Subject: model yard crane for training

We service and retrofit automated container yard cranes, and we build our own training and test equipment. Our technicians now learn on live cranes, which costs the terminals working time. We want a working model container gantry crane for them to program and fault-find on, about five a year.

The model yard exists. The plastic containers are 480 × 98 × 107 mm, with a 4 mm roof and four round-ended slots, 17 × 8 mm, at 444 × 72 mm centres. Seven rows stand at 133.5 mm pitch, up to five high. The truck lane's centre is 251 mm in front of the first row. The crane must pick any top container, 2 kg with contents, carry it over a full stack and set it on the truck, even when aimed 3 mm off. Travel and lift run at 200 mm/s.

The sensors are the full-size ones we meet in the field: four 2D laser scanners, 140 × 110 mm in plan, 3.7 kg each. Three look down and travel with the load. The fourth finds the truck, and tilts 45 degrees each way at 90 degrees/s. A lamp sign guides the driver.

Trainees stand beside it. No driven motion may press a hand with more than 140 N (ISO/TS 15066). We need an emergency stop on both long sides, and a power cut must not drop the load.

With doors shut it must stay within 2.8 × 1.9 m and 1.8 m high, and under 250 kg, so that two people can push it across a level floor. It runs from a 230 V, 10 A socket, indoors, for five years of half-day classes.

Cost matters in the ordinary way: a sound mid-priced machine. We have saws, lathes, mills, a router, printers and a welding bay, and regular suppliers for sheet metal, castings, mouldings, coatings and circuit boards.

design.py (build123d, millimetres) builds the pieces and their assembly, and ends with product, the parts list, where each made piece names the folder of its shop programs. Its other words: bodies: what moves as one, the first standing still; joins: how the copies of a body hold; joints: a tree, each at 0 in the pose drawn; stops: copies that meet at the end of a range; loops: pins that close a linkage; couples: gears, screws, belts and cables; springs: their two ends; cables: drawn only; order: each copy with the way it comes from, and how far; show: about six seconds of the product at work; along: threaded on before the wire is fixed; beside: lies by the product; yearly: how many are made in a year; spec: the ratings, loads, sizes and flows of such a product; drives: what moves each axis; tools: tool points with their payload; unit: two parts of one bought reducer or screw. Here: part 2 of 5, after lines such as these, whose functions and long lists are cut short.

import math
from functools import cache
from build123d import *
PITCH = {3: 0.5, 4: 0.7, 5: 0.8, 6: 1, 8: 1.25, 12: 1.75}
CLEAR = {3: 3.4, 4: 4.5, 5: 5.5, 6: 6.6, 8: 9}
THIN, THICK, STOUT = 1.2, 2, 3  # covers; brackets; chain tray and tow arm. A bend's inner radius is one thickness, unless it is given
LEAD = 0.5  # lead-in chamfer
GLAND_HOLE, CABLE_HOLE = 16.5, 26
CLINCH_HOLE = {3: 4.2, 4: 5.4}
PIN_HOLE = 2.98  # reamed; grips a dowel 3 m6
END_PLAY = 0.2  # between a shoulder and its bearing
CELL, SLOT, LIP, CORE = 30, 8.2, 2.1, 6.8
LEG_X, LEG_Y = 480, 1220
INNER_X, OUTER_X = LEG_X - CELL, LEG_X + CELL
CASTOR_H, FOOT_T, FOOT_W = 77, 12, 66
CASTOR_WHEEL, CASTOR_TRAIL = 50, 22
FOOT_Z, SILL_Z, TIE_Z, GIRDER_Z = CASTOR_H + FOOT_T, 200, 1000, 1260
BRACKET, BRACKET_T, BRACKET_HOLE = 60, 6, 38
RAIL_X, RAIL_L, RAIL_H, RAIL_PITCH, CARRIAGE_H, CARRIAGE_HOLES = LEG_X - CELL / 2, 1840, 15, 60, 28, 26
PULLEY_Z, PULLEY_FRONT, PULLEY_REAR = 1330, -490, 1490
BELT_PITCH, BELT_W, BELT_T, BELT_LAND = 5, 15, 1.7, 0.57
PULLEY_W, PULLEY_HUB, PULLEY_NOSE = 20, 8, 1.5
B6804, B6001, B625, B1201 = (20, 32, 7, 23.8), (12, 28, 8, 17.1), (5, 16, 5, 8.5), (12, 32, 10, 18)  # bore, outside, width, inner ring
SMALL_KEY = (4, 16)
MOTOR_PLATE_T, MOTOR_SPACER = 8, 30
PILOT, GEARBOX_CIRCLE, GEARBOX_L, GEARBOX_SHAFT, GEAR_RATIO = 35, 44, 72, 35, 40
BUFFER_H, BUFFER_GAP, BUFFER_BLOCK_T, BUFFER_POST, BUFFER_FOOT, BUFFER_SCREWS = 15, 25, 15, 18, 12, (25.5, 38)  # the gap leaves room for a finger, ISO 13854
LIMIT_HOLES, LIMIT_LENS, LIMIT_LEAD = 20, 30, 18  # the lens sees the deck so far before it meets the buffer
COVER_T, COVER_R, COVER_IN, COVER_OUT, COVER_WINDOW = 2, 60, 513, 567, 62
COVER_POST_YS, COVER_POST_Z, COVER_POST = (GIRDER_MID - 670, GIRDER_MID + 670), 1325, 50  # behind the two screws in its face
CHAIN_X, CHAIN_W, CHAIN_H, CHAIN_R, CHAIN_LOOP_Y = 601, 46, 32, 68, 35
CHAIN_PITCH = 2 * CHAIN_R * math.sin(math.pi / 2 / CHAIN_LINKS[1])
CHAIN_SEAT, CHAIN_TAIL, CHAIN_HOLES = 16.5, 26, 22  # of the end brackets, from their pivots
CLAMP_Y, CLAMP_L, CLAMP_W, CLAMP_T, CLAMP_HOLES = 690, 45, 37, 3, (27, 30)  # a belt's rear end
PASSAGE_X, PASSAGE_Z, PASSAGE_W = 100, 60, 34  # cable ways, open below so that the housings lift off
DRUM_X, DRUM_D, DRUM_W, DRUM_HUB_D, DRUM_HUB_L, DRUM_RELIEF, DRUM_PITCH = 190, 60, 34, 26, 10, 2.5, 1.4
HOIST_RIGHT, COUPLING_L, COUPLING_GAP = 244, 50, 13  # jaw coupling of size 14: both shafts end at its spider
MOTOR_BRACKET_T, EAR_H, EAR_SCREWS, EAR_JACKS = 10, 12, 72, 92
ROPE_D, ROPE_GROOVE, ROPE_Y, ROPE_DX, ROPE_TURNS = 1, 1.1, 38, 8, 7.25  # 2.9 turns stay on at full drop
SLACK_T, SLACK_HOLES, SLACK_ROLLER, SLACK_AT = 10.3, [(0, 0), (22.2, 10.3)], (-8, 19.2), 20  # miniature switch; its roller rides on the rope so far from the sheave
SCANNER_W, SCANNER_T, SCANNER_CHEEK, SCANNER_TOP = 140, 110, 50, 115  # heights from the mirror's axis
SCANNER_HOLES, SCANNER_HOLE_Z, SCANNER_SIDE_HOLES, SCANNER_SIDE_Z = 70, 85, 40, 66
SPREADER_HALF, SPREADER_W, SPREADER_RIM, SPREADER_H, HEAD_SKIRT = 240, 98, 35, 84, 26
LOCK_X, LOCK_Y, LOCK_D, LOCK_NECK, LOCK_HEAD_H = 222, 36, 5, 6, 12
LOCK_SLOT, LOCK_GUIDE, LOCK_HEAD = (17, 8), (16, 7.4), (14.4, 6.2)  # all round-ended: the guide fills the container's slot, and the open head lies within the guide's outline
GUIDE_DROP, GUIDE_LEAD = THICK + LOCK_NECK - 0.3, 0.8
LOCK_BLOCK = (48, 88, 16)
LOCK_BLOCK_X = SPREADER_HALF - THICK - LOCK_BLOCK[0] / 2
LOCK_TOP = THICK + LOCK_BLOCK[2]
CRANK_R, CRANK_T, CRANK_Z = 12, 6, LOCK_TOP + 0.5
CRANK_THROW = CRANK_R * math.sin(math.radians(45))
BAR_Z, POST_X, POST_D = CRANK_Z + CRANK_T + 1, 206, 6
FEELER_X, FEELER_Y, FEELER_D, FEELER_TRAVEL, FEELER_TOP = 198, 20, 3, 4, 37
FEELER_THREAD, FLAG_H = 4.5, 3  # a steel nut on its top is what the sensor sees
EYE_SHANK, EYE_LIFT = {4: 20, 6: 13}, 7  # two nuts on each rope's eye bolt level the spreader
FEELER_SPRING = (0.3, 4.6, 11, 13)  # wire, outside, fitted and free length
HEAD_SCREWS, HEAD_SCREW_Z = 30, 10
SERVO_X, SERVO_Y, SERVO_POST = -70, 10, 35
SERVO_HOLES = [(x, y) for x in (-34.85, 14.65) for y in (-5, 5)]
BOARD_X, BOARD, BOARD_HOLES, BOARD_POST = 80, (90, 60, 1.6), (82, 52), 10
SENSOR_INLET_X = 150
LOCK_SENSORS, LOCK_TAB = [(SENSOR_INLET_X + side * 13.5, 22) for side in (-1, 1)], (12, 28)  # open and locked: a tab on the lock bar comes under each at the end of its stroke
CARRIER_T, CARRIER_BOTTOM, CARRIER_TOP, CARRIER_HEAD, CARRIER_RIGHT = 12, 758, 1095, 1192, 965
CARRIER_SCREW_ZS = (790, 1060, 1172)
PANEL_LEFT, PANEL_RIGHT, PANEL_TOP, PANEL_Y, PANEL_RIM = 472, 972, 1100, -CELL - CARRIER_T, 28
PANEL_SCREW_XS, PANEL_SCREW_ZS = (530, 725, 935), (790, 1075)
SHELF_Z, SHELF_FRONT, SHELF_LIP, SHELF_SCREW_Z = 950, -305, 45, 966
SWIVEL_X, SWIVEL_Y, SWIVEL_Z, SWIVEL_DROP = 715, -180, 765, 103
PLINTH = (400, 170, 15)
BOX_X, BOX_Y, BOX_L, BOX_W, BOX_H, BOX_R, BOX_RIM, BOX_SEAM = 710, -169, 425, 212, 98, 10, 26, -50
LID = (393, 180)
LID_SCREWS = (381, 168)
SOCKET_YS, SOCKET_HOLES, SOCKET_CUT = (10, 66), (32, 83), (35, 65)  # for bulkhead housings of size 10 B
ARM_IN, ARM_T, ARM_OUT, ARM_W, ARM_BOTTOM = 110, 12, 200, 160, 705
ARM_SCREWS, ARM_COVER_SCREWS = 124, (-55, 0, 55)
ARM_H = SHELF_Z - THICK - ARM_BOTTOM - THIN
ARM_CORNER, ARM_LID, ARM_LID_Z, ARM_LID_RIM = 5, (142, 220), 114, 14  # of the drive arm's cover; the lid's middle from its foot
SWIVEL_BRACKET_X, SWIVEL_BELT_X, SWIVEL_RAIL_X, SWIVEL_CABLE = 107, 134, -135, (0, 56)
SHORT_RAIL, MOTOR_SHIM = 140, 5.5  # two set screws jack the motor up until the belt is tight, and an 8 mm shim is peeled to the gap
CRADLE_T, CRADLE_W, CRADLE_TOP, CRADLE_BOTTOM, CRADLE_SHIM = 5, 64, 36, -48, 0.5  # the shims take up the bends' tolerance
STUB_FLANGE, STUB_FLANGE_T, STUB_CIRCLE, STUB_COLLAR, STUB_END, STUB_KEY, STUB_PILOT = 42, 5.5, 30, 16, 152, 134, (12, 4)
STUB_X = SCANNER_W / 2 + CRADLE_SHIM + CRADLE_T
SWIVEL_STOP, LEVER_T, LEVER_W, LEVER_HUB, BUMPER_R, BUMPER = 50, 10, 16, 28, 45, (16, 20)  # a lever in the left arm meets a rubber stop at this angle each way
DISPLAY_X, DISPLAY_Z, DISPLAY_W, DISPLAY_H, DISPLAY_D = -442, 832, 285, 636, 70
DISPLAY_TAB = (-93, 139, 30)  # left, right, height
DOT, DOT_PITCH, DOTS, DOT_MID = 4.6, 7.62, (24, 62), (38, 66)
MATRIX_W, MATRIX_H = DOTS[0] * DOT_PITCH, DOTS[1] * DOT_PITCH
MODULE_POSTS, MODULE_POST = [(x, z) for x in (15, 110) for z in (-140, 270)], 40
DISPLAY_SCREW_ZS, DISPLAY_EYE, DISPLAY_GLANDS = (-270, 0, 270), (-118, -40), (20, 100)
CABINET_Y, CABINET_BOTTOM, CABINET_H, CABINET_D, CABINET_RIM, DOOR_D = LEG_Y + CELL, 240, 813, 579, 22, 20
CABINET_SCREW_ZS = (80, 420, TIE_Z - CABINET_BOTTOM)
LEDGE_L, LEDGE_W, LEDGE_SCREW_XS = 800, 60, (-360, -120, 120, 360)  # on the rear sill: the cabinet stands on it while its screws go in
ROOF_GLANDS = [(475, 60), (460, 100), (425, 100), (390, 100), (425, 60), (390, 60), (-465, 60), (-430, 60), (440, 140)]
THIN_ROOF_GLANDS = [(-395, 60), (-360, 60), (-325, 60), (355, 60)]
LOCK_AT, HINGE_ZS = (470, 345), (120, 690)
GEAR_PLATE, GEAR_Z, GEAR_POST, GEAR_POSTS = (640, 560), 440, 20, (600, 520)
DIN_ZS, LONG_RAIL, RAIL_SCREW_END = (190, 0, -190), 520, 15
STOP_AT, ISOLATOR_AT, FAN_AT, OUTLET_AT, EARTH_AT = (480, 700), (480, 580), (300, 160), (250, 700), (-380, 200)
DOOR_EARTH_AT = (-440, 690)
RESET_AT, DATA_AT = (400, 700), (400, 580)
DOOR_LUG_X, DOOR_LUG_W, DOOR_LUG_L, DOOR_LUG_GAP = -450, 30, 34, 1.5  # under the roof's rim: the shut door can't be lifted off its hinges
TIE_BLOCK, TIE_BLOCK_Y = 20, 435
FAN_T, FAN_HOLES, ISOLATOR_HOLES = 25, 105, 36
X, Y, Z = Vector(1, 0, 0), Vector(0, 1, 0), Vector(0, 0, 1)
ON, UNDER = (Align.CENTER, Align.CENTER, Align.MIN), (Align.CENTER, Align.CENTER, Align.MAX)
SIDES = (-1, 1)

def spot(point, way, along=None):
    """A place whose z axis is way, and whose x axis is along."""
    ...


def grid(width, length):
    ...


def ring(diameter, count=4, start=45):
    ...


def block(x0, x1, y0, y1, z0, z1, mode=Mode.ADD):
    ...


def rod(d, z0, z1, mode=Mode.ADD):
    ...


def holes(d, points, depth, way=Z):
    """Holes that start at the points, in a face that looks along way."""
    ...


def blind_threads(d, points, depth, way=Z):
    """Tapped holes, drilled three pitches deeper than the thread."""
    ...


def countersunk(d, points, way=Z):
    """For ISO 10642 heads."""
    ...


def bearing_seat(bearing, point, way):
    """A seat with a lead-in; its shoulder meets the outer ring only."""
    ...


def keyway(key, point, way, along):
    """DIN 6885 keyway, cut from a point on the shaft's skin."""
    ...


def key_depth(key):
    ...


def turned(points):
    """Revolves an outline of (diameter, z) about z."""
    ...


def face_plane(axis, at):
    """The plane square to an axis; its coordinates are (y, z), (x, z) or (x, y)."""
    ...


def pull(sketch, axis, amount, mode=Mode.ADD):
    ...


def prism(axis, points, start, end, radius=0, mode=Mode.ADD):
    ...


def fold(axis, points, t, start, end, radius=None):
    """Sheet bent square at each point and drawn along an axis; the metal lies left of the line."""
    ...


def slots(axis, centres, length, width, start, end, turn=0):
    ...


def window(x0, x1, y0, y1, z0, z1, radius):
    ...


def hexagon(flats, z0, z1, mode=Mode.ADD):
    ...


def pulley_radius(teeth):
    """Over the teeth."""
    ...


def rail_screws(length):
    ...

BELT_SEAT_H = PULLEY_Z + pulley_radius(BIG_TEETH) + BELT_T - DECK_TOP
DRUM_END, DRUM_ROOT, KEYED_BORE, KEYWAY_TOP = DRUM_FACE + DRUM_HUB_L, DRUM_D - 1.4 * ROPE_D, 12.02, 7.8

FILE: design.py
# ======== Spreader ========

LOCKS, FEELERS, STUDS = grid(2 * LOCK_X, 2 * LOCK_Y), grid(2 * FEELER_X, 2 * FEELER_Y), grid(2 * FEELER_X, 2 * LOCK_Y)
ROPE_EYES = [(a * (DRUM_X + b * ROPE_DX), b * ROPE_Y) for a in SIDES for b in SIDES]
SERVO_POSTS = [(SERVO_X + u, SERVO_Y + v) for u, v in SERVO_HOLES]
BOARD_POSTS = [(BOARD_X + u, v) for u, v in grid(*BOARD_HOLES)]


def make_spreader_base():
    w, half = SPREADER_W / 2, SPREADER_HALF - THICK
    with BuildPart() as base:
        fold("X", [(-w, SPREADER_RIM), (-w, 0), (w, 0), (w, SPREADER_RIM)], THICK, -half, half)
        for side in SIDES:
            window(side * 20, side * 170, -28, 28, 0, THICK, 10)
        slots("Z", LOCKS, LOCK_GUIDE[0] + 1, LOCK_GUIDE[1] + 1, 0, THICK)
        holes(FEELER_D + 1.4, FEELERS, THICK, -Z)
        holes(3, STUDS, THICK, -Z)
    return base.part


def make_spreader_head():
    w, half, h, edge = SPREADER_W / 2, SPREADER_HALF, SPREADER_H, 2 * THICK
    with BuildPart() as head:
        fold("X", [(w, h - HEAD_SKIRT), (w, h), (-w, h), (-w, h - HEAD_SKIRT)], THICK, edge - half, half - edge)
        fold("Y", [(half, 3), (half, h), (-half, h), (-half, 3)], THICK, edge - w, w - edge)
        for d, points in ((CLEAR[4], ROPE_EYES), (8.5, FEELERS + LOCK_SENSORS), (CLEAR[3], SERVO_POSTS + BOARD_POSTS), (GLAND_HOLE, [(side * SENSOR_INLET_X, 0) for side in (-1, 0, 1)])):
            holes(d, [(x, y, h) for x, y in points], THICK)
        holes(CLEAR[4], [(half, side * HEAD_SCREWS / 2, HEAD_SCREW_Z) for side in SIDES], 2 * half, X)
    return head.part


def in_block(points):
    return [(x - LOCK_BLOCK_X, y) for x, y in points if x > 0]


FEELER_BORES = [(7.5, 2 + FEELER_TRAVEL), (5.5, 2 + FEELER_SPRING[2])]  # for the collar and the spring


def make_lock_block():
    length, _, height = LOCK_BLOCK
    with BuildPart() as piece:
        Box(*LOCK_BLOCK, align=ON)
        with BuildSketch():
            with Locations(*in_block(LOCKS)):
                SlotOverall(*LOCK_GUIDE)
        extrude(amount=-GUIDE_DROP)
        chamfer(piece.edges().group_by(Axis.Z)[0], GUIDE_LEAD)
        holes(LOCK_D, [(x, y, height) for x, y in in_block(LOCKS)], height + GUIDE_DROP)  # reamed
        holes(CLEAR[3], in_block(STUDS), height, -Z)
        for d, depth in [*FEELER_BORES, (FEELER_D + 0.2, height)]:
            holes(d, in_block(FEELERS), depth, -Z)
        blind_threads(3, [(POST_X - LOCK_BLOCK_X, 0, height)], 8)
        blind_threads(4, [(length / 2, side * HEAD_SCREWS / 2, HEAD_SCREW_Z - THICK) for side in SIDES], 10, X)
    return piece.part


LOCK_TIP, LOCK_SHANK, LOCK_END, LOCK_PIN_Z = -LOCK_NECK - LOCK_HEAD_H, LOCK_D - 0.04, CRANK_Z + CRANK_T, CRANK_Z + CRANK_T / 2
TWISTLOCK = [(0, LOCK_TIP), (0.8, LOCK_TIP), (15, -LOCK_NECK - 2), (15, -LOCK_NECK - 0.8), (13.4, -LOCK_NECK), (LOCK_SHANK, -LOCK_NECK),
             (LOCK_SHANK, LOCK_END - LEAD), (LOCK_SHANK - 1, LOCK_END), (0, LOCK_END)]


def make_twistlock():
    """Its pointed head finds the slot from 3.6 aside."""
    with BuildPart() as lock:
        turned(TWISTLOCK)
        with BuildSketch(Plane.XY.offset(LOCK_TIP)):
            Circle(LOCK_HEAD[0])
            SlotOverall(*LOCK_HEAD, mode=Mode.SUBTRACT)
        extrude(amount=LOCK_HEAD_H, mode=Mode.SUBTRACT)
        holes(2, [(0, LOCK_D, LOCK_PIN_Z)], 2 * LOCK_D, Y)
    return lock.part


CRANK_PIN_WAY = X.rotate(Axis.Z, -135)  # turned over, the crank serves the other side


def make_lock_crank():
    with BuildPart() as crank:
        with BuildSketch():
            with Locations((CRANK_R / 2, 0)):
                SlotCenterToCenter(CRANK_R, 10)
        extrude(amount=CRANK_T)
        holes(LOCK_D, [(0, 0)], CRANK_T, -Z)
        holes(PIN_HOLE, [(CRANK_R, 0)], CRANK_T, -Z)
        holes(2, [5 * CRANK_PIN_WAY + CRANK_T / 2 * Z], 15, CRANK_PIN_WAY)
    return crank.part


def make_lock_bar():
    """Drawn at mid-stroke: the crank pins run in its cross slots, the guide posts in its long ones."""
    arm_y = LOCK_Y - (CRANK_R + CRANK_THROW) / 2
    with BuildPart() as bar:
        with BuildSketch() as outline:
            Rectangle(2 * LOCK_X, 18)
            with Locations((-LOCK_X, 0), (LOCK_X, 0)):
                Rectangle(11, 2 * arm_y + 15)
            with Locations((SENSOR_INLET_X, LOCK_TAB[1] / 2)):
                Rectangle(*LOCK_TAB)
            fillet(outline.vertices(), 2)
        extrude(amount=THICK)
        slots("Z", [*grid(2 * LOCK_X, 2 * arm_y), (SERVO_X, SERVO_Y - (CRANK_R + CRANK_THROW) / 2)], 8, 3.3, 0, THICK, 90)
        slots("Z", [(side * POST_X, 0) for side in SIDES], 2 * CRANK_THROW + POST_D + 0.8, POST_D + 0.3, 0, THICK)
    return bar.part


POST_H = BAR_Z - LOCK_TOP
GUIDE_POST = [(CLEAR[3], 0), (10, 0), (10, POST_H), (POST_D, POST_H), (POST_D, POST_H + THICK + 0.3), (CLEAR[3], POST_H + THICK + 0.3)]


def make_guide_post():
    with BuildPart() as post:
        turned(GUIDE_POST)
    return post.part


FEELER = [(0, -FEELER_TRAVEL), (FEELER_D - 1, -FEELER_TRAVEL), (FEELER_D, LEAD - FEELER_TRAVEL), (FEELER_D, THICK), (7, THICK), (7, THICK + 2),
          (FEELER_D, THICK + 2), (FEELER_D, FEELER_TOP - 0.3), (FEELER_D - 0.6, FEELER_TOP), (0, FEELER_TOP)]


def make_feeler():
    with BuildPart() as feeler:
        turned(FEELER)
    return feeler.part


def make_feeler_spring():
    wire, outside, fitted, _ = FEELER_SPRING
    return make_sleeve(outside - 2 * wire, outside, fitted)


def make_spreader_board():
    with BuildPart() as board:
        with BuildSketch():
            RectangleRounded(*BOARD[:2], 2)
        extrude(amount=BOARD[2])
        holes(3.2, grid(*BOARD_HOLES), BOARD[2], -Z)
    return board.part


# ======== Swivel head ========

PANEL_SCREWS = [(x, z) for x in PANEL_SCREW_XS for z in PANEL_SCREW_ZS]
CARRIER_SCREWS = [(LEG_X + side * CELL / 2, z) for side in SIDES for z in CARRIER_SCREW_ZS]


def make_shelf_carrier():
    """Its origin lies in the leg's front face, level with the shelf."""
    corners = [(INNER_X, CARRIER_BOTTOM), (CARRIER_RIGHT, CARRIER_BOTTOM), (CARRIER_RIGHT, CARRIER_TOP), (OUTER_X, CARRIER_TOP), (OUTER_X, CARRIER_HEAD), (INNER_X, CARRIER_HEAD)]
    with BuildPart() as carrier:
        prism("Y", [(x - LEG_X, z - SHELF_Z) for x, z in corners], -CARRIER_T, 0, 3)
        for left, right in zip(PANEL_SCREW_XS, PANEL_SCREW_XS[1:]):
            low, high = CARRIER_BOTTOM + 55 - SHELF_Z, CARRIER_TOP - 45 - SHELF_Z
            prism("Y", [(left + 20 - LEG_X, low), (right - 20 - LEG_X, low), (right - 20 - LEG_X, high), (left + 20 - LEG_X, high)], -CARRIER_T, 0, 25, Mode.SUBTRACT)
        countersunk(6, [(x - LEG_X, -CARRIER_T, z - SHELF_Z) for x, z in CARRIER_SCREWS], -Y)
        holes(6, [(x - LEG_X, 0, z - SHELF_Z) for x, z in PANEL_SCREWS + [(x, SHELF_SCREW_Z) for x in PANEL_SCREW_XS]], CARRIER_T, Y)
    return carrier.part


def make_back_panel():
    """Its origin lies in the carrier's front face, over the swivel's middle, level with the shelf."""
    left, right, low, high = PANEL_LEFT - SWIVEL_X, PANEL_RIGHT - SWIVEL_X, CARRIER_BOTTOM - SHELF_Z, PANEL_TOP - SHELF_Z
    with BuildPart() as panel:
        fold("Z", [(left, -THICK), (right, -THICK), (right, PANEL_RIM)], THICK, low, high - 2 * THICK)
        fold("X", [(PANEL_RIM, high), (-THICK, high), (-THICK, 0)], THICK, OUTER_X + 5 - SWIVEL_X, right - 2 * THICK)
        holes(CLEAR[6], [(x - SWIVEL_X, 0, z - SHELF_Z) for x, z in PANEL_SCREWS + [(x, SHELF_SCREW_Z) for x in PANEL_SCREW_XS]], THICK, Y)
    return panel.part


ARM_SCREWS_AT = grid(2 * ARM_IN + ARM_T, ARM_SCREWS)
SWIVEL_BRACKET_SCREWS = [(SWIVEL_BRACKET_X + MOTOR_BRACKET_T / 2, side * EAR_SCREWS / 2) for side in SIDES]


def swivel_openings(z0, z1, cable_hole=CABLE_HOLE):
    """What passes through shelf, plinth and box floor: screws, the belt and the scanner's cable."""
    holes(CLEAR[5], [(x, y, z1) for x, y in ARM_SCREWS_AT], z1 - z0)
    window(SWIVEL_BELT_X - 12, SWIVEL_BELT_X + 14, -29, 29, z0, z1, 5)
    holes(cable_hole, [(*SWIVEL_CABLE, z1)], z1 - z0)


def make_shelf():
    """Its origin lies in its top, over the swivel's middle."""
    left, right, front, rear, edge = PANEL_LEFT - SWIVEL_X, PANEL_RIGHT - SWIVEL_X, SHELF_FRONT - SWIVEL_Y, PANEL_Y - THICK - SWIVEL_Y, 2 * THICK
    low = CARRIER_BOTTOM - SHELF_Z
    with BuildPart() as shelf:
        fold("Y", [(right, low), (right, 0), (left, 0), (left, low)], THICK, front + edge, rear - edge)
        for x in (left, right - THICK):  # the gussets bear on the back panel
            block(x, x + THICK, rear - edge, rear, low, -2 * edge)
        prism("X", [(front, -SHELF_LIP), (rear - 15, low), (front, low)], left, right, mode=Mode.SUBTRACT)
        fold("X", [(rear - THICK, 30), (rear - THICK, 0), (front, 0), (front, -SHELF_LIP)], THICK, left + edge, right - edge)
        holes(CLEAR[6], [(x - SWIVEL_X, rear, SHELF_SCREW_Z - SHELF_Z) for x in PANEL_SCREW_XS], THICK, Y)
        swivel_openings(-THICK, 0)
    return shelf.part


def make_plinth():
    with BuildPart() as plinth:
        with BuildSketch():
            RectangleRounded(*PLINTH[:2], 8)
        extrude(amount=PLINTH[2])
        window(-90, 75, -62, 26, 0, PLINTH[2], 15)
        window(-182, -126, -62, 73, 0, PLINTH[2], 6)
        swivel_openings(0, PLINTH[2], CABLE_HOLE + 10)
        holes(5, SWIVEL_BRACKET_SCREWS, PLINTH[2], -Z)
    return plinth.part


def box_plate(x=0, y=0):
    with BuildSketch() as outline:
        with Locations((x, y)):
            RectangleRounded(BOX_L, BOX_W, BOX_R)
    extrude(outline.sketch, amount=THICK)


BOX_RAIL_SCREWS = [(SWIVEL_RAIL_X, BOX_Y - SWIVEL_Y + y) for y in rail_screws(SHORT_RAIL)]


def make_box_floor():
    with BuildPart() as floor:
        box_plate(BOX_X - SWIVEL_X, BOX_Y - SWIVEL_Y)
        swivel_openings(0, THICK, GLAND_HOLE)
        holes(CLEAR[5], SWIVEL_BRACKET_SCREWS, THICK, -Z)
        holes(CLINCH_HOLE[4], BOX_RAIL_SCREWS, THICK, -Z)
    return floor.part


BOX_WALL_H = BOX_H - 2 * THICK


def make_box_front():
    half, w = BOX_L / 2, BOX_W / 2
    with BuildPart() as wall:
        fold("Z", [(-half, BOX_SEAM), (-half, -w), (half, -w), (half, BOX_SEAM)], THICK, 0, BOX_WALL_H, BOX_R - THICK)
    return wall.part


def make_box_back():
    half, w, mid = BOX_L / 2, BOX_W / 2, BOX_WALL_H / 2
    with BuildPart() as wall:
        fold("Z", [(half, BOX_SEAM), (half, w), (-half, w), (-half, BOX_SEAM)], THICK, 0, BOX_WALL_H, BOX_R - THICK)
        for y in SOCKET_YS:
            u, v = SOCKET_CUT[0] / 2, SOCKET_CUT[1] / 2
            prism("X", [(y - u, mid - v), (y + u, mid - v), (y + u, mid + v), (y - u, mid + v)], half - THICK, half, 3, Mode.SUBTRACT)
            holes(CLEAR[4], [(half, y + u, mid + v) for u, v in grid(*SOCKET_HOLES)], THICK, X)
    return wall.part


def make_box_rim():
    with BuildPart() as rim:
        box_plate()
        window(BOX_RIM - BOX_L / 2, BOX_L / 2 - BOX_RIM, BOX_RIM - BOX_W / 2, BOX_W / 2 - BOX_RIM, 0, THICK, 14)
        holes(CLINCH_HOLE[3], grid(*LID_SCREWS), THICK, -Z)
    return rim.part


def make_box_lid():
    with BuildPart() as lid:
        with BuildSketch():
            RectangleRounded(*LID, 6)
        extrude(amount=THIN)
        holes(CLEAR[3], grid(*LID_SCREWS), THIN, -Z)
    return lid.part


ARM_PLATE_W, ARM_LOW = ARM_W - 2 * THIN, ARM_BOTTOM + THIN - SWIVEL_Z
BUMPER_ANGLE = math.radians(SWIVEL_STOP) + math.asin((LEVER_W + BUMPER[0]) / 2 / BUMPER_R)
BUMPERS = [(side * BUMPER_R * math.sin(BUMPER_ANGLE), BUMPER_R * math.cos(BUMPER_ANGLE)) for side in SIDES]


def make_arm_plate():
    """About the swivel's axis; +z looks at the scanner."""
    with BuildPart() as plate:
        block(-ARM_PLATE_W / 2, ARM_PLATE_W / 2, ARM_LOW, ARM_LOW + ARM_H, 0, ARM_T)
        bearing_seat(B1201, (0, 0, ARM_T), Z)
        holes(6, BUMPERS, ARM_T, -Z)
        blind_threads(5, [(side * ARM_SCREWS / 2, ARM_LOW + ARM_H, ARM_T / 2) for side in SIDES], 13, Y)
        blind_threads(4, [(x, ARM_LOW, ARM_T / 2) for x in ARM_COVER_SCREWS], 9, -Y)
    return plate.part


def arm_cover(radius):
    """Its origin lies at the foot of its open side; radius is that of its upright corners."""
    depth, w, h, edge, corner = ARM_OUT - ARM_IN, ARM_W / 2, ARM_H + THIN, 2 * THIN, radius + THIN
    fold("Z", [(0, -w), (depth, -w), (depth, w), (0, w)], THIN, edge, h, radius)
    fold("Y", [(0, 0), (depth, 0), (depth, h)], THIN, corner - w, w - corner)
    block(0, depth - corner, edge - w, w - edge, 0, THIN)
    holes(CLEAR[4], [(ARM_T / 2, y) for y in ARM_COVER_SCREWS], THIN, -Z)


def make_bearing_arm_cover():
    with BuildPart() as cover:
        arm_cover(THIN)
    return cover.part


ARM_LID_SCREWS = grid(ARM_LID[0] - ARM_LID_RIM, ARM_LID[1] - ARM_LID_RIM)


def make_drive_arm_cover():
    """Its window shows the belt."""
    depth, (u, v) = ARM_OUT - ARM_IN, (size / 2 - ARM_LID_RIM for size in ARM_LID)
    with BuildPart() as cover:
        arm_cover(ARM_CORNER)
        prism("X", [(-u, ARM_LID_Z - v), (u, ARM_LID_Z - v), (u, ARM_LID_Z + v), (-u, ARM_LID_Z + v)], depth - THIN, depth, 8, Mode.SUBTRACT)
        holes(CLINCH_HOLE[3], [(depth, y, ARM_LID_Z + z) for y, z in ARM_LID_SCREWS], THIN, X)
    return cover.part


def make_arm_lid():
    with BuildPart() as lid:
        with BuildSketch():
            RectangleRounded(*ARM_LID, 6)
        extrude(amount=THIN)
        holes(CLEAR[3], ARM_LID_SCREWS, THIN, -Z)
    return lid.part


def make_scanner_cradle():
    with BuildPart() as cradle:
        fold("Y", [(STUB_X, CRADLE_BOTTOM), (STUB_X, CRADLE_TOP), (-STUB_X, CRADLE_TOP), (-STUB_X, CRADLE_BOTTOM)], CRADLE_T, -CRADLE_W / 2, CRADLE_W / 2)
        holes(4, [(STUB_X, u, v) for u, v in ring(STUB_CIRCLE)], 2 * STUB_X, X)
        holes(STUB_PILOT[0], [(STUB_X, 0, 0)], 2 * STUB_X, X)  # reamed in line after bending
        holes(CLEAR[5], [(STUB_X, side * SCANNER_SIDE_HOLES / 2, SCANNER_SIDE_Z - SWIVEL_DROP) for side in SIDES], 2 * STUB_X, X)
        slots("Z", [(-35, 0)], 36, 22, CRADLE_TOP - CRADLE_T, CRADLE_TOP)  # for the scanner's cable
    return cradle.part


STUB_SHOULDER, SPIGOT_D = ARM_IN - END_PLAY - STUB_X, STUB_PILOT[0] - 0.03
STUB = [(0, -STUB_PILOT[1]), (SPIGOT_D - 1, -STUB_PILOT[1]), (SPIGOT_D, LEAD - STUB_PILOT[1]), (SPIGOT_D, 0), (STUB_FLANGE, 0), (STUB_FLANGE, STUB_FLANGE_T),
        (STUB_COLLAR, STUB_FLANGE_T), (STUB_COLLAR, STUB_SHOULDER), (12, STUB_SHOULDER), (12, STUB_END - STUB_X - LEAD), (11, STUB_END - STUB_X), (0, STUB_END - STUB_X)]


def make_stub_shaft():
    with BuildPart() as stub:
        turned(STUB)
        holes(CLEAR[4], ring(STUB_CIRCLE), STUB_FLANGE_T, -Z)
        keyway(SMALL_KEY, (0, 6, STUB_KEY - STUB_X), Y, Z)
    return stub.part


def lever_blank():
    with BuildPart(mode=Mode.PRIVATE) as blank:
        with BuildSketch():
            Circle(LEVER_HUB / 2)
            with Locations((BUMPER_R / 2, 0)):
                SlotCenterToCenter(BUMPER_R, LEVER_W)
        extrude(amount=LEVER_T)
    return blank.part


def make_stop_lever():
    """Keyed on the left stub shaft; it points along +x."""
    with BuildPart() as lever:
        add(lever_blank())
        rod(KEYED_BORE, 0, LEVER_T, Mode.SUBTRACT)
        block(0, KEYWAY_TOP, -SMALL_KEY[0] / 2, SMALL_KEY[0] / 2, 0, LEVER_T, Mode.SUBTRACT)
        holes(4, [(-LEVER_HUB / 2, 0, LEVER_T / 2)], LEVER_HUB / 2, -X)  # set screw
    return lever.part


# ======== Display ========

DISPLAY_SCREW_Y = -13
DISPLAY_MOUNTS = [(side * CELL / 2 - LEG_X - DISPLAY_X, way * (DISPLAY_H + DISPLAY_TAB[2]) / 2) for side in SIDES for way in SIDES]


def make_display_back():
    """Its origin lies in the leg's front face, behind the middle of the case."""
    w, h, (left, right, tab) = DISPLAY_W / 2 - THIN, DISPLAY_H / 2, DISPLAY_TAB
    with BuildPart() as back:
        prism("Y", [(left, -h - tab), (right - 4, -h - tab), (right - 4, h + tab), (left, h + tab)], -THICK, 0, 8)
        fold("Z", [(w, -22), (w, 0), (-w, 0), (-w, -22)], THICK, 4 - h, h - 4)
        holes(CLEAR[6], [(x, 0, z) for x, z in DISPLAY_MOUNTS], THICK, Y)
        holes(CLEAR[4], [(x, 0, z) for x, z in MODULE_POSTS], THICK, Y)
        holes(CLINCH_HOLE[3], [(w, DISPLAY_SCREW_Y, z) for z in DISPLAY_SCREW_ZS], 2 * w, X)
    return back.part


def make_display_case():
    w, h, d, edge = DISPLAY_W / 2, DISPLAY_H / 2, DISPLAY_D, 2 * THIN
    with BuildPart() as case:
        fold("Z", [(-w, -THICK), (-w, -d), (w, -d), (w, -THICK)], THIN, edge - h, h - edge)
        fold("X", [(-THICK, h), (-d, h), (-d, -h), (-THICK, -h)], THIN, edge - w, w - edge)
        holes(CLEAR[3], [(w, DISPLAY_SCREW_Y, z) for z in DISPLAY_SCREW_ZS], 2 * w, X)
        holes(CLEAR[6], [(*DISPLAY_EYE, h)], THIN)
        holes(GLAND_HOLE, [(x, DISPLAY_EYE[1], -h) for x in DISPLAY_GLANDS], THIN, -Z)
        (x, z), u, v = DOT_MID, MATRIX_W / 2 + 2.5, MATRIX_H / 2 + 2.5
        prism("Y", [(x - u, z - v), (x + u, z - v), (x + u, z + v), (x - u, z + v)], -d, THIN - d, 1, Mode.SUBTRACT)
    return case.part


# ======== Cabinet ========

CABINET_MOUNTS = [(side * (LEG_X - CELL / 2), z) for side in SIDES for z in CABINET_SCREW_ZS] + [(side * LEG_X / 3, CABINET_SCREW_ZS[-1]) for side in SIDES]
GEAR_POSTS_AT = [(u, GEAR_Z + v) for u, v in grid(*GEAR_POSTS)]
FAN_SCREWS, ISOLATOR_SCREWS = ([(y + u, z + v) for u, v in grid(apart, apart)] for (y, z), apart in ((FAN_AT, FAN_HOLES), (ISOLATOR_AT, ISOLATOR_HOLES)))
LONG_RAIL_SCREWS = [(x, z) for x in rail_screws(LONG_RAIL) for z in DIN_ZS]


def make_cabinet_shell():
    """Its origin lies in the legs' rear faces, at its foot."""
    w, d = OUTER_X, CABINET_D
    with BuildPart() as shell:
        fold("Z", [(CABINET_RIM - w, d), (-w, d), (-w, 0), (w, 0), (w, d), (w - CABINET_RIM, d)], THIN, 0, CABINET_H)
        holes(CLEAR[6], [(x, 0, z) for x, z in CABINET_MOUNTS + [EARTH_AT]], THIN, -Y)
        holes(CLEAR[4], [(x, 0, z) for x, z in GEAR_POSTS_AT], THIN, -Y)
        holes(22.3, [(-w, *STOP_AT), (-w, *RESET_AT)], THIN, -X)
        holes(16.2, [(-w, *DATA_AT)], THIN, -X)
        holes(10, [(-w, *ISOLATOR_AT)], THIN, -X)
        holes(CLEAR[4], [(-w, y, z) for y, z in FAN_SCREWS + ISOLATOR_SCREWS], THIN, -X)
        slots("X", [(y, z + 12 * n) for y, z in (FAN_AT, OUTLET_AT) for n in range(-3, 4)], 90, 6, -w, THIN - w)
    return shell.part


def cabinet_pan():
    w, d, edge = OUTER_X - THIN, CABINET_D - THIN, 2 * THIN
    fold("Y", [(w, -CABINET_RIM), (w, 0), (-w, 0), (-w, -CABINET_RIM)], THIN, THIN + edge, d - edge)
    fold("X", [(d, -CABINET_RIM), (d, 0), (THIN, 0), (THIN, -CABINET_RIM)], THIN, edge - w, w - edge)


def make_cabinet_roof():
    with BuildPart() as roof:
        cabinet_pan()
        holes(GLAND_HOLE, ROOF_GLANDS + THIN_ROOF_GLANDS, THIN)
    return roof.part


def make_cabinet_floor():
    with BuildPart() as floor:
        cabinet_pan()
    return floor.part


def make_cabinet_door():
    """Its origin lies in its outer face, at its foot."""
    w, h, edge = OUTER_X, CABINET_H, 2 * THIN
    with BuildPart() as door:
        fold("Z", [(w, -DOOR_D), (w, 0), (-w, 0), (-w, -DOOR_D)], THIN, edge, h - edge)
        fold("X", [(-DOOR_D, 0), (0, 0), (0, h), (-DOOR_D, h)], THIN, edge - w, w - edge)
        holes(19.4, [(LOCK_AT[0], 0, LOCK_AT[1])], THIN, Y)  # for a cam lock M19
        holes(CLEAR[6], [(DOOR_EARTH_AT[0], 0, DOOR_EARTH_AT[1])], THIN, Y)
    return door.part


def make_door_lug():
    """Its top lies on z = 0, its welded leg against y = 0."""
    with BuildPart() as lug:
        fold("X", [(0, -20), (0, 0), (-DOOR_LUG_L, 0)], THICK, -DOOR_LUG_W / 2, DOOR_LUG_W / 2)
    return lug.part


LEDGE_DROP = CABINET_BOTTOM - SILL_Z - CELL / 2


def make_cabinet_ledge():
    """Its top lies on z = 0, its leg against the sill at y = 0."""
    with BuildPart() as ledge:
        fold("X", [(LEDGE_W, 0), (0, 0), (0, -LEDGE_DROP - 15)], STOUT, -LEDGE_L / 2, LEDGE_L / 2)
        holes(CLEAR[6], [(x, 0, -LEDGE_DROP) for x in LEDGE_SCREW_XS], STOUT, -Y)
    return ledge.part


def make_gear_plate():
    with BuildPart() as plate:
        with BuildSketch():
            RectangleRounded(*GEAR_PLATE, 5)
        extrude(amount=THICK)
        holes(CLEAR[4], grid(*GEAR_POSTS), THICK, -Z)
        holes(CLINCH_HOLE[4], LONG_RAIL_SCREWS, THICK, -Z)
    return plate.part

# ======== Bought parts ========

def make_screw(standard, d, length):
    with BuildPart() as screw:
        shank = [(0, -length), (d - PITCH[d], -length), (d, PITCH[d] / 2 - length)]
        if standard == "ISO4762":
            head = {3: 5.5, 4: 7, 5: 8.5, 6: 10}[d]
            turned([*shank, (d, 0), (head, 0), (head, 0.9 * d), (head - 0.2 * d, d), (0, d)])
            hexagon({3: 2.5, 4: 3, 5: 4, 6: 5}[d], 0.45 * d, d, Mode.SUBTRACT)
        elif standard == "ISO7380":
            head = {3: 5.7, 4: 7.6, 5: 9.5, 6: 10.5}[d]
            turned([*shank, (d, 0), (head, 0), (head, 0.08 * d), (0.85 * head, 0.32 * d), (0.5 * head, 0.55 * d), (0, 0.55 * d)])
            hexagon({3: 2, 4: 2.5, 5: 3, 6: 4}[d], 0.2 * d, d, Mode.SUBTRACT)
        elif standard == "ISO10642":
            turned([*shank, (d, -0.62 * d), (2.24 * d, 0), (0, 0)])
            hexagon({5: 3, 6: 4, 8: 5}[d], -0.44 * d, 0, Mode.SUBTRACT)
        else:  # set screw
            turned([*shank, (d, 0), (0, 0)])
            hexagon(d / 2, -d / 2, 0, Mode.SUBTRACT)
    return screw.part


def make_nut(d, flats, height):
    """Also a hexagon standoff."""
    with BuildPart() as nut:
        hexagon(flats, 0, height)
        rod(d, 0, height, Mode.SUBTRACT)
    return nut.part


def make_sleeve(bore, outside, length):
    """Washers, shims, spacers, spring pins and bearing rings."""
    with BuildPart() as sleeve:
        rod(outside, 0, length)
        rod(bore, 0, length, Mode.SUBTRACT)
    return sleeve.part


def make_inner_ring(bearing):
    return make_sleeve(bearing[0], bearing[3], bearing[2])


def make_outer_ring(bearing):
    return make_sleeve(bearing[3] + 0.6, bearing[1], bearing[2])


def make_pin(d, length):
    with BuildPart() as pin:
        turned([(0, 0), (d - 0.6, 0), (d, 0.3), (d, length - 0.3), (d - 0.6, length), (0, length)])
    return pin.part


def make_shank_screw():
    """Threaded at z = 0, plain and slotted at the other end."""
    with BuildPart() as screw:
        add(make_pin(3, 12))
        block(-2, 2, -0.25, 0.25, 11, 12, Mode.SUBTRACT)
    return screw.part


def make_clinch_nut(d, outside, height):
    with BuildPart() as nut:
        turned([(d, -0.9), (CLINCH_HOLE[d], -0.9), (CLINCH_HOLE[d], 0), (outside, 0), (outside, height), (d, height)])
    return nut.part


def make_knurled_nut():
    with BuildPart() as nut:
        turned([(3, 0), (6, 0), (6, 0.5), (12, 0.5), (12, FLAG_H), (3, FLAG_H)])
    return nut.part


STANDOFFS = {  # male and female: thread, across flats, length, stud, depth of the inner thread
    "Cover post": (5, 10, COVER_POST, 7, 12), "Motor spacer": (5, 8, MOTOR_SPACER, 8, 12),
    "Cover spacer": (4, 7, PULLEY_Z - COVER_R - GIRDER_Z, 8, 6), "Module spacer": (4, 7, MODULE_POST, 8, 10)}


def make_standoff(d, flats, length, stud, depth):
    with BuildPart() as post:
        hexagon(flats, 0, length)
        rod(d, -stud, 0)
        holes(d, [(0, 0, length)], depth)
    return post.part


def make_shim(thickness, apart):
    """Its slots open toward -x: it slides in past two loosened screws."""
    with BuildPart() as shim:
        Box(16, apart + 12, thickness, align=ON)
        slots("Z", [(-8, side * apart / 2) for side in SIDES], 16 + CLEAR[5], CLEAR[5], 0, thickness)
    return shim.part


def make_key(key):
    with BuildPart() as piece:
        with BuildSketch():
            SlotOverall(key[1], key[0])
        extrude(amount=key[0])
    return piece.part


def make_hammer_nut(d):
    """Its shoulders lie on z = 0, the slot runs along x."""
    with BuildPart() as nut:
        prism("X", [(-8, 0), (-8, -2.4), (-6.2, -4.2), (6.2, -4.2), (8, -2.4), (8, 0), (3.9, 0), (3.9, 1.6), (-3.9, 1.6), (-3.9, 0)], -3.9, 3.9)
        rod(d, -4.2, 1.6, Mode.SUBTRACT)
    return nut.part


def make_corner_bracket():
    """Its flanges lie on z = 0 and x = 0."""
    a, t, w = BRACKET, BRACKET_T, CELL - 1
    with BuildPart() as bracket:
        prism("Y", [(0, 0), (a, 0), (a, t + 2), (t + 2, a), (0, a)], -w, w)
        block(t, a, 3 - w, w - 3, t, a, Mode.SUBTRACT)
        holes(CLEAR[6], [(BRACKET_HOLE, side * CELL / 2, t) for side in SIDES], t)
        holes(CLEAR[6], [(t, side * CELL / 2, BRACKET_HOLE) for side in SIDES], t, X)
    return bracket.part


def make_castor_plate():
    """The castor's pieces stand on z = 0 and swivel about z; the wheel trails toward +x."""
    with BuildPart() as plate:
        turned([(0, CASTOR_H - 12), (30, CASTOR_H - 12), (30, CASTOR_H - 6), (54, CASTOR_H - 6), (54, CASTOR_H), (12, CASTOR_H), (12, FOOT_Z), (0, FOOT_Z)])
    return plate.part


def make_castor_housing():
    top, axle = CASTOR_H - 6.1, CASTOR_WHEEL / 2
    with BuildPart() as housing:
        prism("Y", [(-42, 18), (-4, 18), (10, 12), (36, 12), (40, 34), (28, top), (-28, top), (-42, 52)], -24, 24, 7)
        fillet(housing.edges().filter_by(Axis.Y, reverse=True), 3)
        block(-5, 50, -11, 11, 0, 55, Mode.SUBTRACT)
        slots("Y", [(-22, 42)], 30, 15, -24, 24)
        with Locations((-22, 0)):
            rod(10, 0, 56, Mode.SUBTRACT)
            rod(31, 35, 49, Mode.SUBTRACT)
        holes(30.2, [(0, 0, top)], 6)
        with Locations(spot((CASTOR_TRAIL, 0, axle), Y)):
            Cylinder(4, 50)
    return housing.part


def make_castor_wheel():
    r = CASTOR_WHEEL
    with BuildPart() as wheel:
        turned([(8.1, -10.8), (r - 4, -10), (r, -8), (r, 8), (r - 4, 10), (8.1, 10.8)])
    return wheel.part


def make_castor_pad():
    with BuildPart() as pad:
        turned([(0, 0), (34, 0), (34, 8), (24, 14), (10, 14), (10, 54), (0, 54)])
    return pad.part


def make_castor_thumb_wheel():
    with BuildPart() as wheel:
        rod(29, 35, 47)
        rod(10, 35, 47, Mode.SUBTRACT)
        holes(5, [(u, v, 47) for u, v in ring(30, 10)], 12)
    return wheel.part


def rail_section(play):
    half = [(7.5 + play, -play), (7.5 + play, 6.8), (5.5 + play, 8.7), (5.5 + play, 10.2), (7.5 + play, 12), (7.5 + play, RAIL_H + play)]
    return half + [(-u, v) for u, v in half[::-1]]


RAIL_HOLE_YS = [k * RAIL_PITCH for k in range(-15, 16)]


def make_rail():
    with BuildPart() as rail:
        prism("Y", rail_section(0), -RAIL_L / 2, RAIL_L / 2)
        with Locations(*[(0, y, RAIL_H) for y in RAIL_HOLE_YS]):
            CounterBoreHole(2.25, 3.75, 5.3)
    return rail.part


def make_carriage():
    with BuildPart() as carriage:
        block(-17, 17, -19.7, 19.7, 4.3, CARRIAGE_H)
        block(-16.5, 16.5, -30.7, 30.7, 4.3, CARRIAGE_H - 1.2)  # end caps with wipers
        prism("Y", rail_section(0.15), -31, 31, mode=Mode.SUBTRACT)
        holes(4, [(u, v, CARRIAGE_H) for u, v in grid(CARRIAGE_HOLES, CARRIAGE_HOLES)], 5)
    return carriage.part


HUB_SCREW, TEETH_SCREW = PULLEY_W + PULLEY_HUB / 2, PULLEY_W / 2


def make_pulley(teeth, bore, key=None, nose=0, journal=0):
    """Flanged, from z = 0 to PULLEY_W. With a key it has a set screw opposite the keyway, and a hub: beyond the teeth, or below the nose as a bearing's journal."""
    r, flange = pulley_radius(teeth), 1.5
    with BuildPart() as pulley:
        with BuildSketch(Plane.XY.offset(flange)):
            Circle(r)
            with PolarLocations(r - 0.6, teeth):
                Rectangle(3.1, 3.1, mode=Mode.SUBTRACT)
        extrude(amount=PULLEY_W - 2 * flange)
        rod(2 * r + 7, 0, flange)
        rod(2 * r + 7, PULLEY_W - flange, PULLEY_W)
        if key:
            if nose:
                rod(B6804[3], -nose, 0)
            if journal:
                rod(B6804[0], -nose - journal, -nose)
                holes(CLEAR[4], [(0, -r, TEETH_SCREW)], r - bore / 2 - 8, -Y)
            else:
                rod(bore + 15, PULLEY_W, PULLEY_W + PULLEY_HUB)
            rod(bore, -nose - journal, PULLEY_W + PULLEY_HUB, Mode.SUBTRACT)
            block(-key[0] / 2, key[0] / 2, 0, bore / 2 + key[0] - key_depth(key) + 0.3, -nose - journal, PULLEY_W + PULLEY_HUB, Mode.SUBTRACT)
            holes(4, [(0, -bore / 2 - 8, TEETH_SCREW if journal else HUB_SCREW)], 9, -Y)
        else:  # an idler on two bearings
            rod(bore - 4, 0, PULLEY_W, Mode.SUBTRACT)
            rod(bore, 0, B6001[2], Mode.SUBTRACT)
            rod(bore, PULLEY_W - B6001[2], PULLEY_W, Mode.SUBTRACT)
    return pulley.part


def make_belt(teeth, centres):
    """Round two equal pulleys, the second at x = centres."""
    r = pulley_radius(teeth)
    with BuildPart() as belt:
        with BuildSketch():
            with Locations((centres / 2, 0)):
                SlotCenterToCenter(centres, 2 * (r + BELT_T))
                SlotCenterToCenter(centres, 2 * r, mode=Mode.SUBTRACT)
        extrude(amount=BELT_W / 2, both=True)
    return belt.part


def make_belt_seat():
    with BuildPart() as seat:
        Box(CLAMP_W, CLAMP_L, BELT_SEAT_H, align=ON)
        block(-8, 8, -CLAMP_L, CLAMP_L, BELT_SEAT_H - BELT_T, BELT_SEAT_H, Mode.SUBTRACT)
        with Locations((0, 0, BELT_SEAT_H - BELT_T)):
            with GridLocations(1, BELT_PITCH, 1, CLAMP_L // BELT_PITCH):
                Box(16, 3.1, 4.2, mode=Mode.SUBTRACT)
        holes(CLEAR[4], grid(*CLAMP_HOLES), BELT_SEAT_H, -Z)
    return seat.part


def make_gearbox():
    """The gearmotor's pieces: its face lies on z = 0, the shaft points along +z."""
    with BuildPart() as gearbox:
        with BuildSketch(Plane.XY.offset(-GEARBOX_L)):
            RectangleRounded(56, 56, 6)
        extrude(amount=26)
        rod(50, 26 - GEARBOX_L, 0)
        rod(PILOT, 0, 4)
        rod(12.1, -GEARBOX_L, 4, Mode.SUBTRACT)
        rod(36.2, -40, -10, Mode.SUBTRACT)
        holes(4, ring(GEARBOX_CIRCLE), 9)
    return gearbox.part


def make_gearbox_output():
    with BuildPart() as output:
        rod(36, -30, -10.1)
        rod(12, -10.1, GEARBOX_SHAFT)
        block(-2, 2, 0, 7.5, 12, GEARBOX_SHAFT - 2)
    return output.part


MOTOR_L, MOTOR_SOCKET = {"Trolley": 100, "Hoist": 130, "Swivel": 100}, (30, 44)  # socket: from the axis, from the rear end


def make_motor(length):
    end = -GEARBOX_L - length
    with BuildPart() as motor:
        with BuildSketch(Plane.XY.offset(end)) as outline:
            Rectangle(42, 42)
            chamfer(outline.vertices(), 4)
        extrude(amount=length)
        block(-23, 23, -23, 23, end + 2, end + 26)  # encoder
        block(-11, 11, -MOTOR_SOCKET[0], -21, end + MOTOR_SOCKET[1] - 14, end + MOTOR_SOCKET[1] + 14)
        rod(12.1, end + 10, -GEARBOX_L, Mode.SUBTRACT)
        rod(22.6, -GEARBOX_L - 52, -GEARBOX_L - 10, Mode.SUBTRACT)
    return motor.part


def make_rotor(length):
    with BuildPart() as rotor:
        rod(12, 11 - GEARBOX_L - length, -30.5)
        rod(22, -GEARBOX_L - 51, -GEARBOX_L - 11)
    return rotor.part


COUPLING_SCREW = (COUPLING_L + COUPLING_GAP) / 4


def make_coupling():
    half, gap = COUPLING_L / 2, COUPLING_GAP / 2
    with BuildPart() as coupling:
        turned([(12, -half), (30, -half), (30, -gap), (27, -gap), (27, gap), (30, gap), (30, half), (12, half), (12, gap), (10, gap), (10, -gap), (12, -gap)])
        for side in SIDES:
            block(-2, 2, 0, KEYWAY_TOP, side * gap, side * half, Mode.SUBTRACT)
            holes(4, [(0, -15, side * COUPLING_SCREW)], 15, -Y)
    return coupling.part


def make_buffer():
    with BuildPart() as buffer:
        turned([(0, -12), (6, -12), (6, 0), (20, 0), (20, BUFFER_H - 2), (16, BUFFER_H), (0, BUFFER_H)])
    return buffer.part


def make_limit_sensor():
    with BuildPart() as sensor:
        block(-17, 17, -8, 8, 0, 10)
        block(17, 33, -8, 8, 0, 24)
        holes(4, [(LIMIT_LENS, 0, 24)], 0.5)
        holes(CLEAR[4], [(side * LIMIT_HOLES / 2, 0) for side in SIDES], 10, -Z)
    return sensor.part


def make_slack_switch():
    """Its middle plane is z = 0, its first hole the origin."""
    with BuildPart() as switch:
        prism("Z", [(-2.8, -2.8), (25, -2.8), (25, 13.1), (-2.8, 13.1)], -SLACK_T / 2, SLACK_T / 2, 2)
        holes(3.1, [(u, v, SLACK_T / 2) for u, v in SLACK_HOLES], SLACK_T)
    return switch.part


def make_slack_lever():
    """Pressed past its switching point by the taut rope."""
    u, top = SLACK_ROLLER
    with BuildPart() as lever:
        prism("Z", [(20, 13.1), (21, 13.1), (21, 15), (u, top - 4.4), (u, top - 5), (20, 14.4)], -2.1, 2.1)
        with Locations((u, top - 2.4)):
            Cylinder(2.4, 4.8)
    return lever.part


def make_rope_sleeve():
    """Pressed over both legs of a rope's loop."""
    with BuildPart() as sleeve:
        with BuildSketch():
            SlotOverall(5, 3.5)
            Circle(ROPE_D / 2, mode=Mode.SUBTRACT)
        extrude(amount=8)
    return sleeve.part


def make_tie_block():
    with BuildPart() as piece:
        turned([(CLEAR[5], 0), (TIE_BLOCK, 0), (TIE_BLOCK, 6), (TIE_BLOCK - 3, 6), (TIE_BLOCK - 3, 12), (TIE_BLOCK, 12), (TIE_BLOCK, TIE_BLOCK), (10, TIE_BLOCK), (10, 5), (CLEAR[5], 5)])
    return piece.part


def chain_cheeks(pivot, reach, inner):
    """A pair of side plates, round about a pivot on the x axis: inner ones carry the pins, outer ones the eyes."""
    r, face = CHAIN_H / 2 - 0.2, CHAIN_W / 2 - (2.7 if inner else 0)
    with BuildSketch(Plane.XY.offset(face - 2.5), Plane.XY.offset(-face)) as plates:
        with Locations((pivot, 0)):
            Circle(r)
        with Locations(((pivot + reach) / 2, 0)):
            Rectangle(abs(reach - pivot), 2 * r)
    extrude(plates.sketch, amount=2.5)
    with Locations((pivot, 0)):
        for side in SIDES:
            rod(9 if inner else 9.2, side * (CHAIN_W / 2 - 3), side * (CHAIN_W / 2 - inner), Mode.ADD if inner else Mode.SUBTRACT)


def make_chain_link():
    r, w = CHAIN_H / 2 - 0.2, CHAIN_W / 2
    with BuildPart() as link:
        chain_cheeks(0, CHAIN_PITCH - r - 0.6, False)
        chain_cheeks(CHAIN_PITCH, r + 0.6, True)
        for side in SIDES:
            block(r + 0.6, CHAIN_PITCH - r - 0.6, -r, r, side * (w - 5.2), side * w)
            block(13, CHAIN_PITCH - 13, side * (r - 2.4), side * r, 5 - w, w - 5)  # cross bars
    return link.part


def make_chain_end(inner):
    w = CHAIN_W / 2 - (2.7 if inner else 0)
    with BuildPart() as end:
        chain_cheeks(0, CHAIN_TAIL + 10, inner)
        block(17, CHAIN_TAIL + 10, -CHAIN_SEAT, 4 - CHAIN_SEAT, -w, w)
        holes(CLEAR[4], [(CHAIN_TAIL, -CHAIN_SEAT, side * CHAIN_HOLES / 2) for side in SIDES], 4, -Y)
    return end.part


def scanner_opening(mode):
    r, t = SCANNER_W / 2, SCANNER_T / 2
    prism("X", [(12 - t, -r - 10), (t - 18, -r - 10), (t - 18, 22), (12 - t, 22)], -r, r, 8, mode)


def make_scanner_housing():
    """The scanner's pieces: its mirror turns about y, its fan opens downward."""
    r, t = SCANNER_W / 2, SCANNER_T / 2
    with BuildPart() as housing:
        with BuildSketch(face_plane("Y", -t)) as cheek:
            Circle(r)
            Rectangle(SCANNER_W, r, align=(Align.CENTER, Align.MIN))
            with Locations((0, SCANNER_CHEEK)):
                Rectangle(SCANNER_W, r, align=(Align.CENTER, Align.MIN), mode=Mode.SUBTRACT)
        pull(cheek.sketch, "Y", SCANNER_T)
        chamfer(housing.edges().filter_by(GeomType.CIRCLE), 1.5)
        scanner_opening(Mode.SUBTRACT)
    return housing.part


def make_scanner_window():
    r, t = SCANNER_W / 2 - 3, SCANNER_T / 2
    with BuildPart() as glass:
        with Locations(spot((0, 12 - t, 0), Y)):
            Cone(r, r - 9, SCANNER_T - 30, align=ON)
        scanner_opening(Mode.INTERSECT)
    return glass.part


SCANNER_THREADS = ([(Vector(a * SCANNER_HOLES / 2, b * SCANNER_T / 2, SCANNER_HOLE_Z), b * Y) for a in SIDES for b in SIDES]
                   + [(Vector(a * SCANNER_W / 2, b * SCANNER_SIDE_HOLES / 2, SCANNER_SIDE_Z), a * X) for a in SIDES for b in SIDES])


SCANNER_PLUG = Vector(-35, 0, SCANNER_TOP + 8)


def make_scanner_head():
    r, t = SCANNER_W / 2, SCANNER_T / 2
    with BuildPart() as head:
        block(-r, r, -t, t, SCANNER_CHEEK, SCANNER_TOP)
        chamfer(head.edges().filter_by(Axis.X).group_by(Axis.Z)[-1], 12)
        with Locations((SCANNER_PLUG.X, 0)):
            rod(16, SCANNER_TOP, SCANNER_PLUG.Z + 5)  # angled M12 plug
        for point, way in SCANNER_THREADS:
            holes(5, [point], 10, way)
    return head.part


def make_eye_bolt(d):
    with BuildPart() as eye:
        turned([(0, -EYE_SHANK[d]), (d, -EYE_SHANK[d]), (d, 0), (2.5 * d, 0), (2.5 * d, 0.6 * d), (1.2 * d, 1.3 * d), (0, 1.3 * d)])
        with Locations(Location((0, 0, 3.3 * d), (90, 0, 0))):
            Torus(2.3 * d, 0.5 * d)
    return eye.part


GLAND_H = 25


def make_gland(bore):
    with BuildPart() as gland:
        turned([(0, -8), (16, -8), (16, 5.5), (21, 5.5), (21, 19), (15, GLAND_H), (0, GLAND_H)])
        hexagon(19, 0, 3.5)
        rod(bore, -8, GLAND_H, Mode.SUBTRACT)
    return gland.part


def make_grommet(hole, wall):
    """Its wall lies under z = 0."""
    with BuildPart() as grommet:
        turned([(hole - 4, 1.5), (hole + 6, 1.5), (hole + 6, 0), (hole, 0), (hole, -wall), (hole + 2, -wall), (hole - 1, -wall - 2), (hole - 4, -wall - 2)])
    return grommet.part


def make_edge_strip():
    """Pushed onto the edge of a cable way, with its lips 0.2 closer than the wall, which lies under z = 0 and stands on y = 0."""
    with BuildPart() as strip:
        for z0, z1, wider in ((-THIN - 1.5, 0.1 - THIN, 12), (0.1 - THIN, -0.1, 0), (-0.1, 1.5, 12)):
            with BuildSketch(Plane.XY.offset(z0)):
                SlotCenterToCenter(2 * PASSAGE_Z, PASSAGE_W + wider, rotation=90)
                SlotCenterToCenter(2 * PASSAGE_Z, PASSAGE_W - 4, rotation=90, mode=Mode.SUBTRACT)
            extrude(amount=z1 - z0)
        block(-PASSAGE_W, PASSAGE_W, -2 * PASSAGE_Z, 6, -5, 5, Mode.SUBTRACT)
    return strip.part


def make_earth_lug():
    with BuildPart() as lug:
        rod(11, 0, 0.8)
        block(0, 14, -2, 2, 0, 0.8)
        with Locations((14, 0, 2.4)):
            Cylinder(2.3, 8, rotation=(0, 90, 0))
        rod(6.4, 0, 0.8, Mode.SUBTRACT)
    return lug.part


def make_inductive_sensor(length):
    with BuildPart() as sensor:
        turned([(0, 0), (8, 0), (8, length), (5, length + 4), (0, length + 4)])
    return sensor.part


def make_servo_case():
    """The ears' underside lies on z = 0, the output's axis is z."""
    with BuildPart() as case:
        block(-30.3, 10.1, -10, 10, -26.7, 10)
        block(-37.35, 17.15, -10, 10, 0, 2.5)
        rod(13, 10, 11.6)
        holes(4.4, SERVO_HOLES, 2.5, -Z)
        holes(6.1, [(0, 0, 11.6)], 2)
    return case.part


def make_servo_output():
    """Spline and aluminium horn, along +x."""
    with BuildPart() as output:
        rod(5.9, 9.6, 12.6)
        with BuildSketch(Plane.XY.offset(12.6)):
            with Locations((CRANK_R / 2, 0)):
                SlotCenterToCenter(CRANK_R, 9)
        extrude(amount=4)
        holes(3, [(CRANK_R, 0, 16.6)], 4)  # M3
    return output.part


def make_socket():
    """Bulkhead housing of a heavy rectangular connector; its long side lies along y."""
    with BuildPart() as socket:
        with BuildSketch():
            RectangleRounded(43, 93, 4)
        extrude(amount=4)
        with BuildSketch():
            RectangleRounded(43, 70, 4)
        extrude(amount=28)
        block(-17, 17, -30, 30, 20, 28, Mode.SUBTRACT)
        holes(CLEAR[4], grid(*SOCKET_HOLES), 4, -Z)
    return socket.part


PLUG_H = 96


def make_plug():
    with BuildPart() as plug:
        with BuildSketch(Plane.XY.offset(28)):
            RectangleRounded(43, 72, 5)
        extrude(amount=45, taper=1.5)
        fillet(plug.edges().group_by(Axis.Z)[-1], 3)
        block(-17, 17, -30, 30, 20, 28)
        for side in SIDES:  # locking levers
            block(-22.5, 22.5, side * 34, side * 40, 28, 44)
        hexagon(27, 73, 79)
        turned([(0, 79), (24, 79), (24, 89), (17, PLUG_H), (0, PLUG_H)])
    return plug.part


MODULE_T = DISPLAY_D - THICK - MODULE_POST - 2


def make_led_louvre():
    """The module's shade: a slat between each two rows of lamps."""
    with BuildPart() as louvre:
        with BuildSketch(Plane.XY.offset(MODULE_T)):
            Rectangle(MATRIX_W + 4, MATRIX_H + 4)
            with GridLocations(1, DOT_PITCH, 1, DOTS[1]):
                Rectangle(MATRIX_W - 2, DOT, mode=Mode.SUBTRACT)
        extrude(amount=2)
    return louvre.part
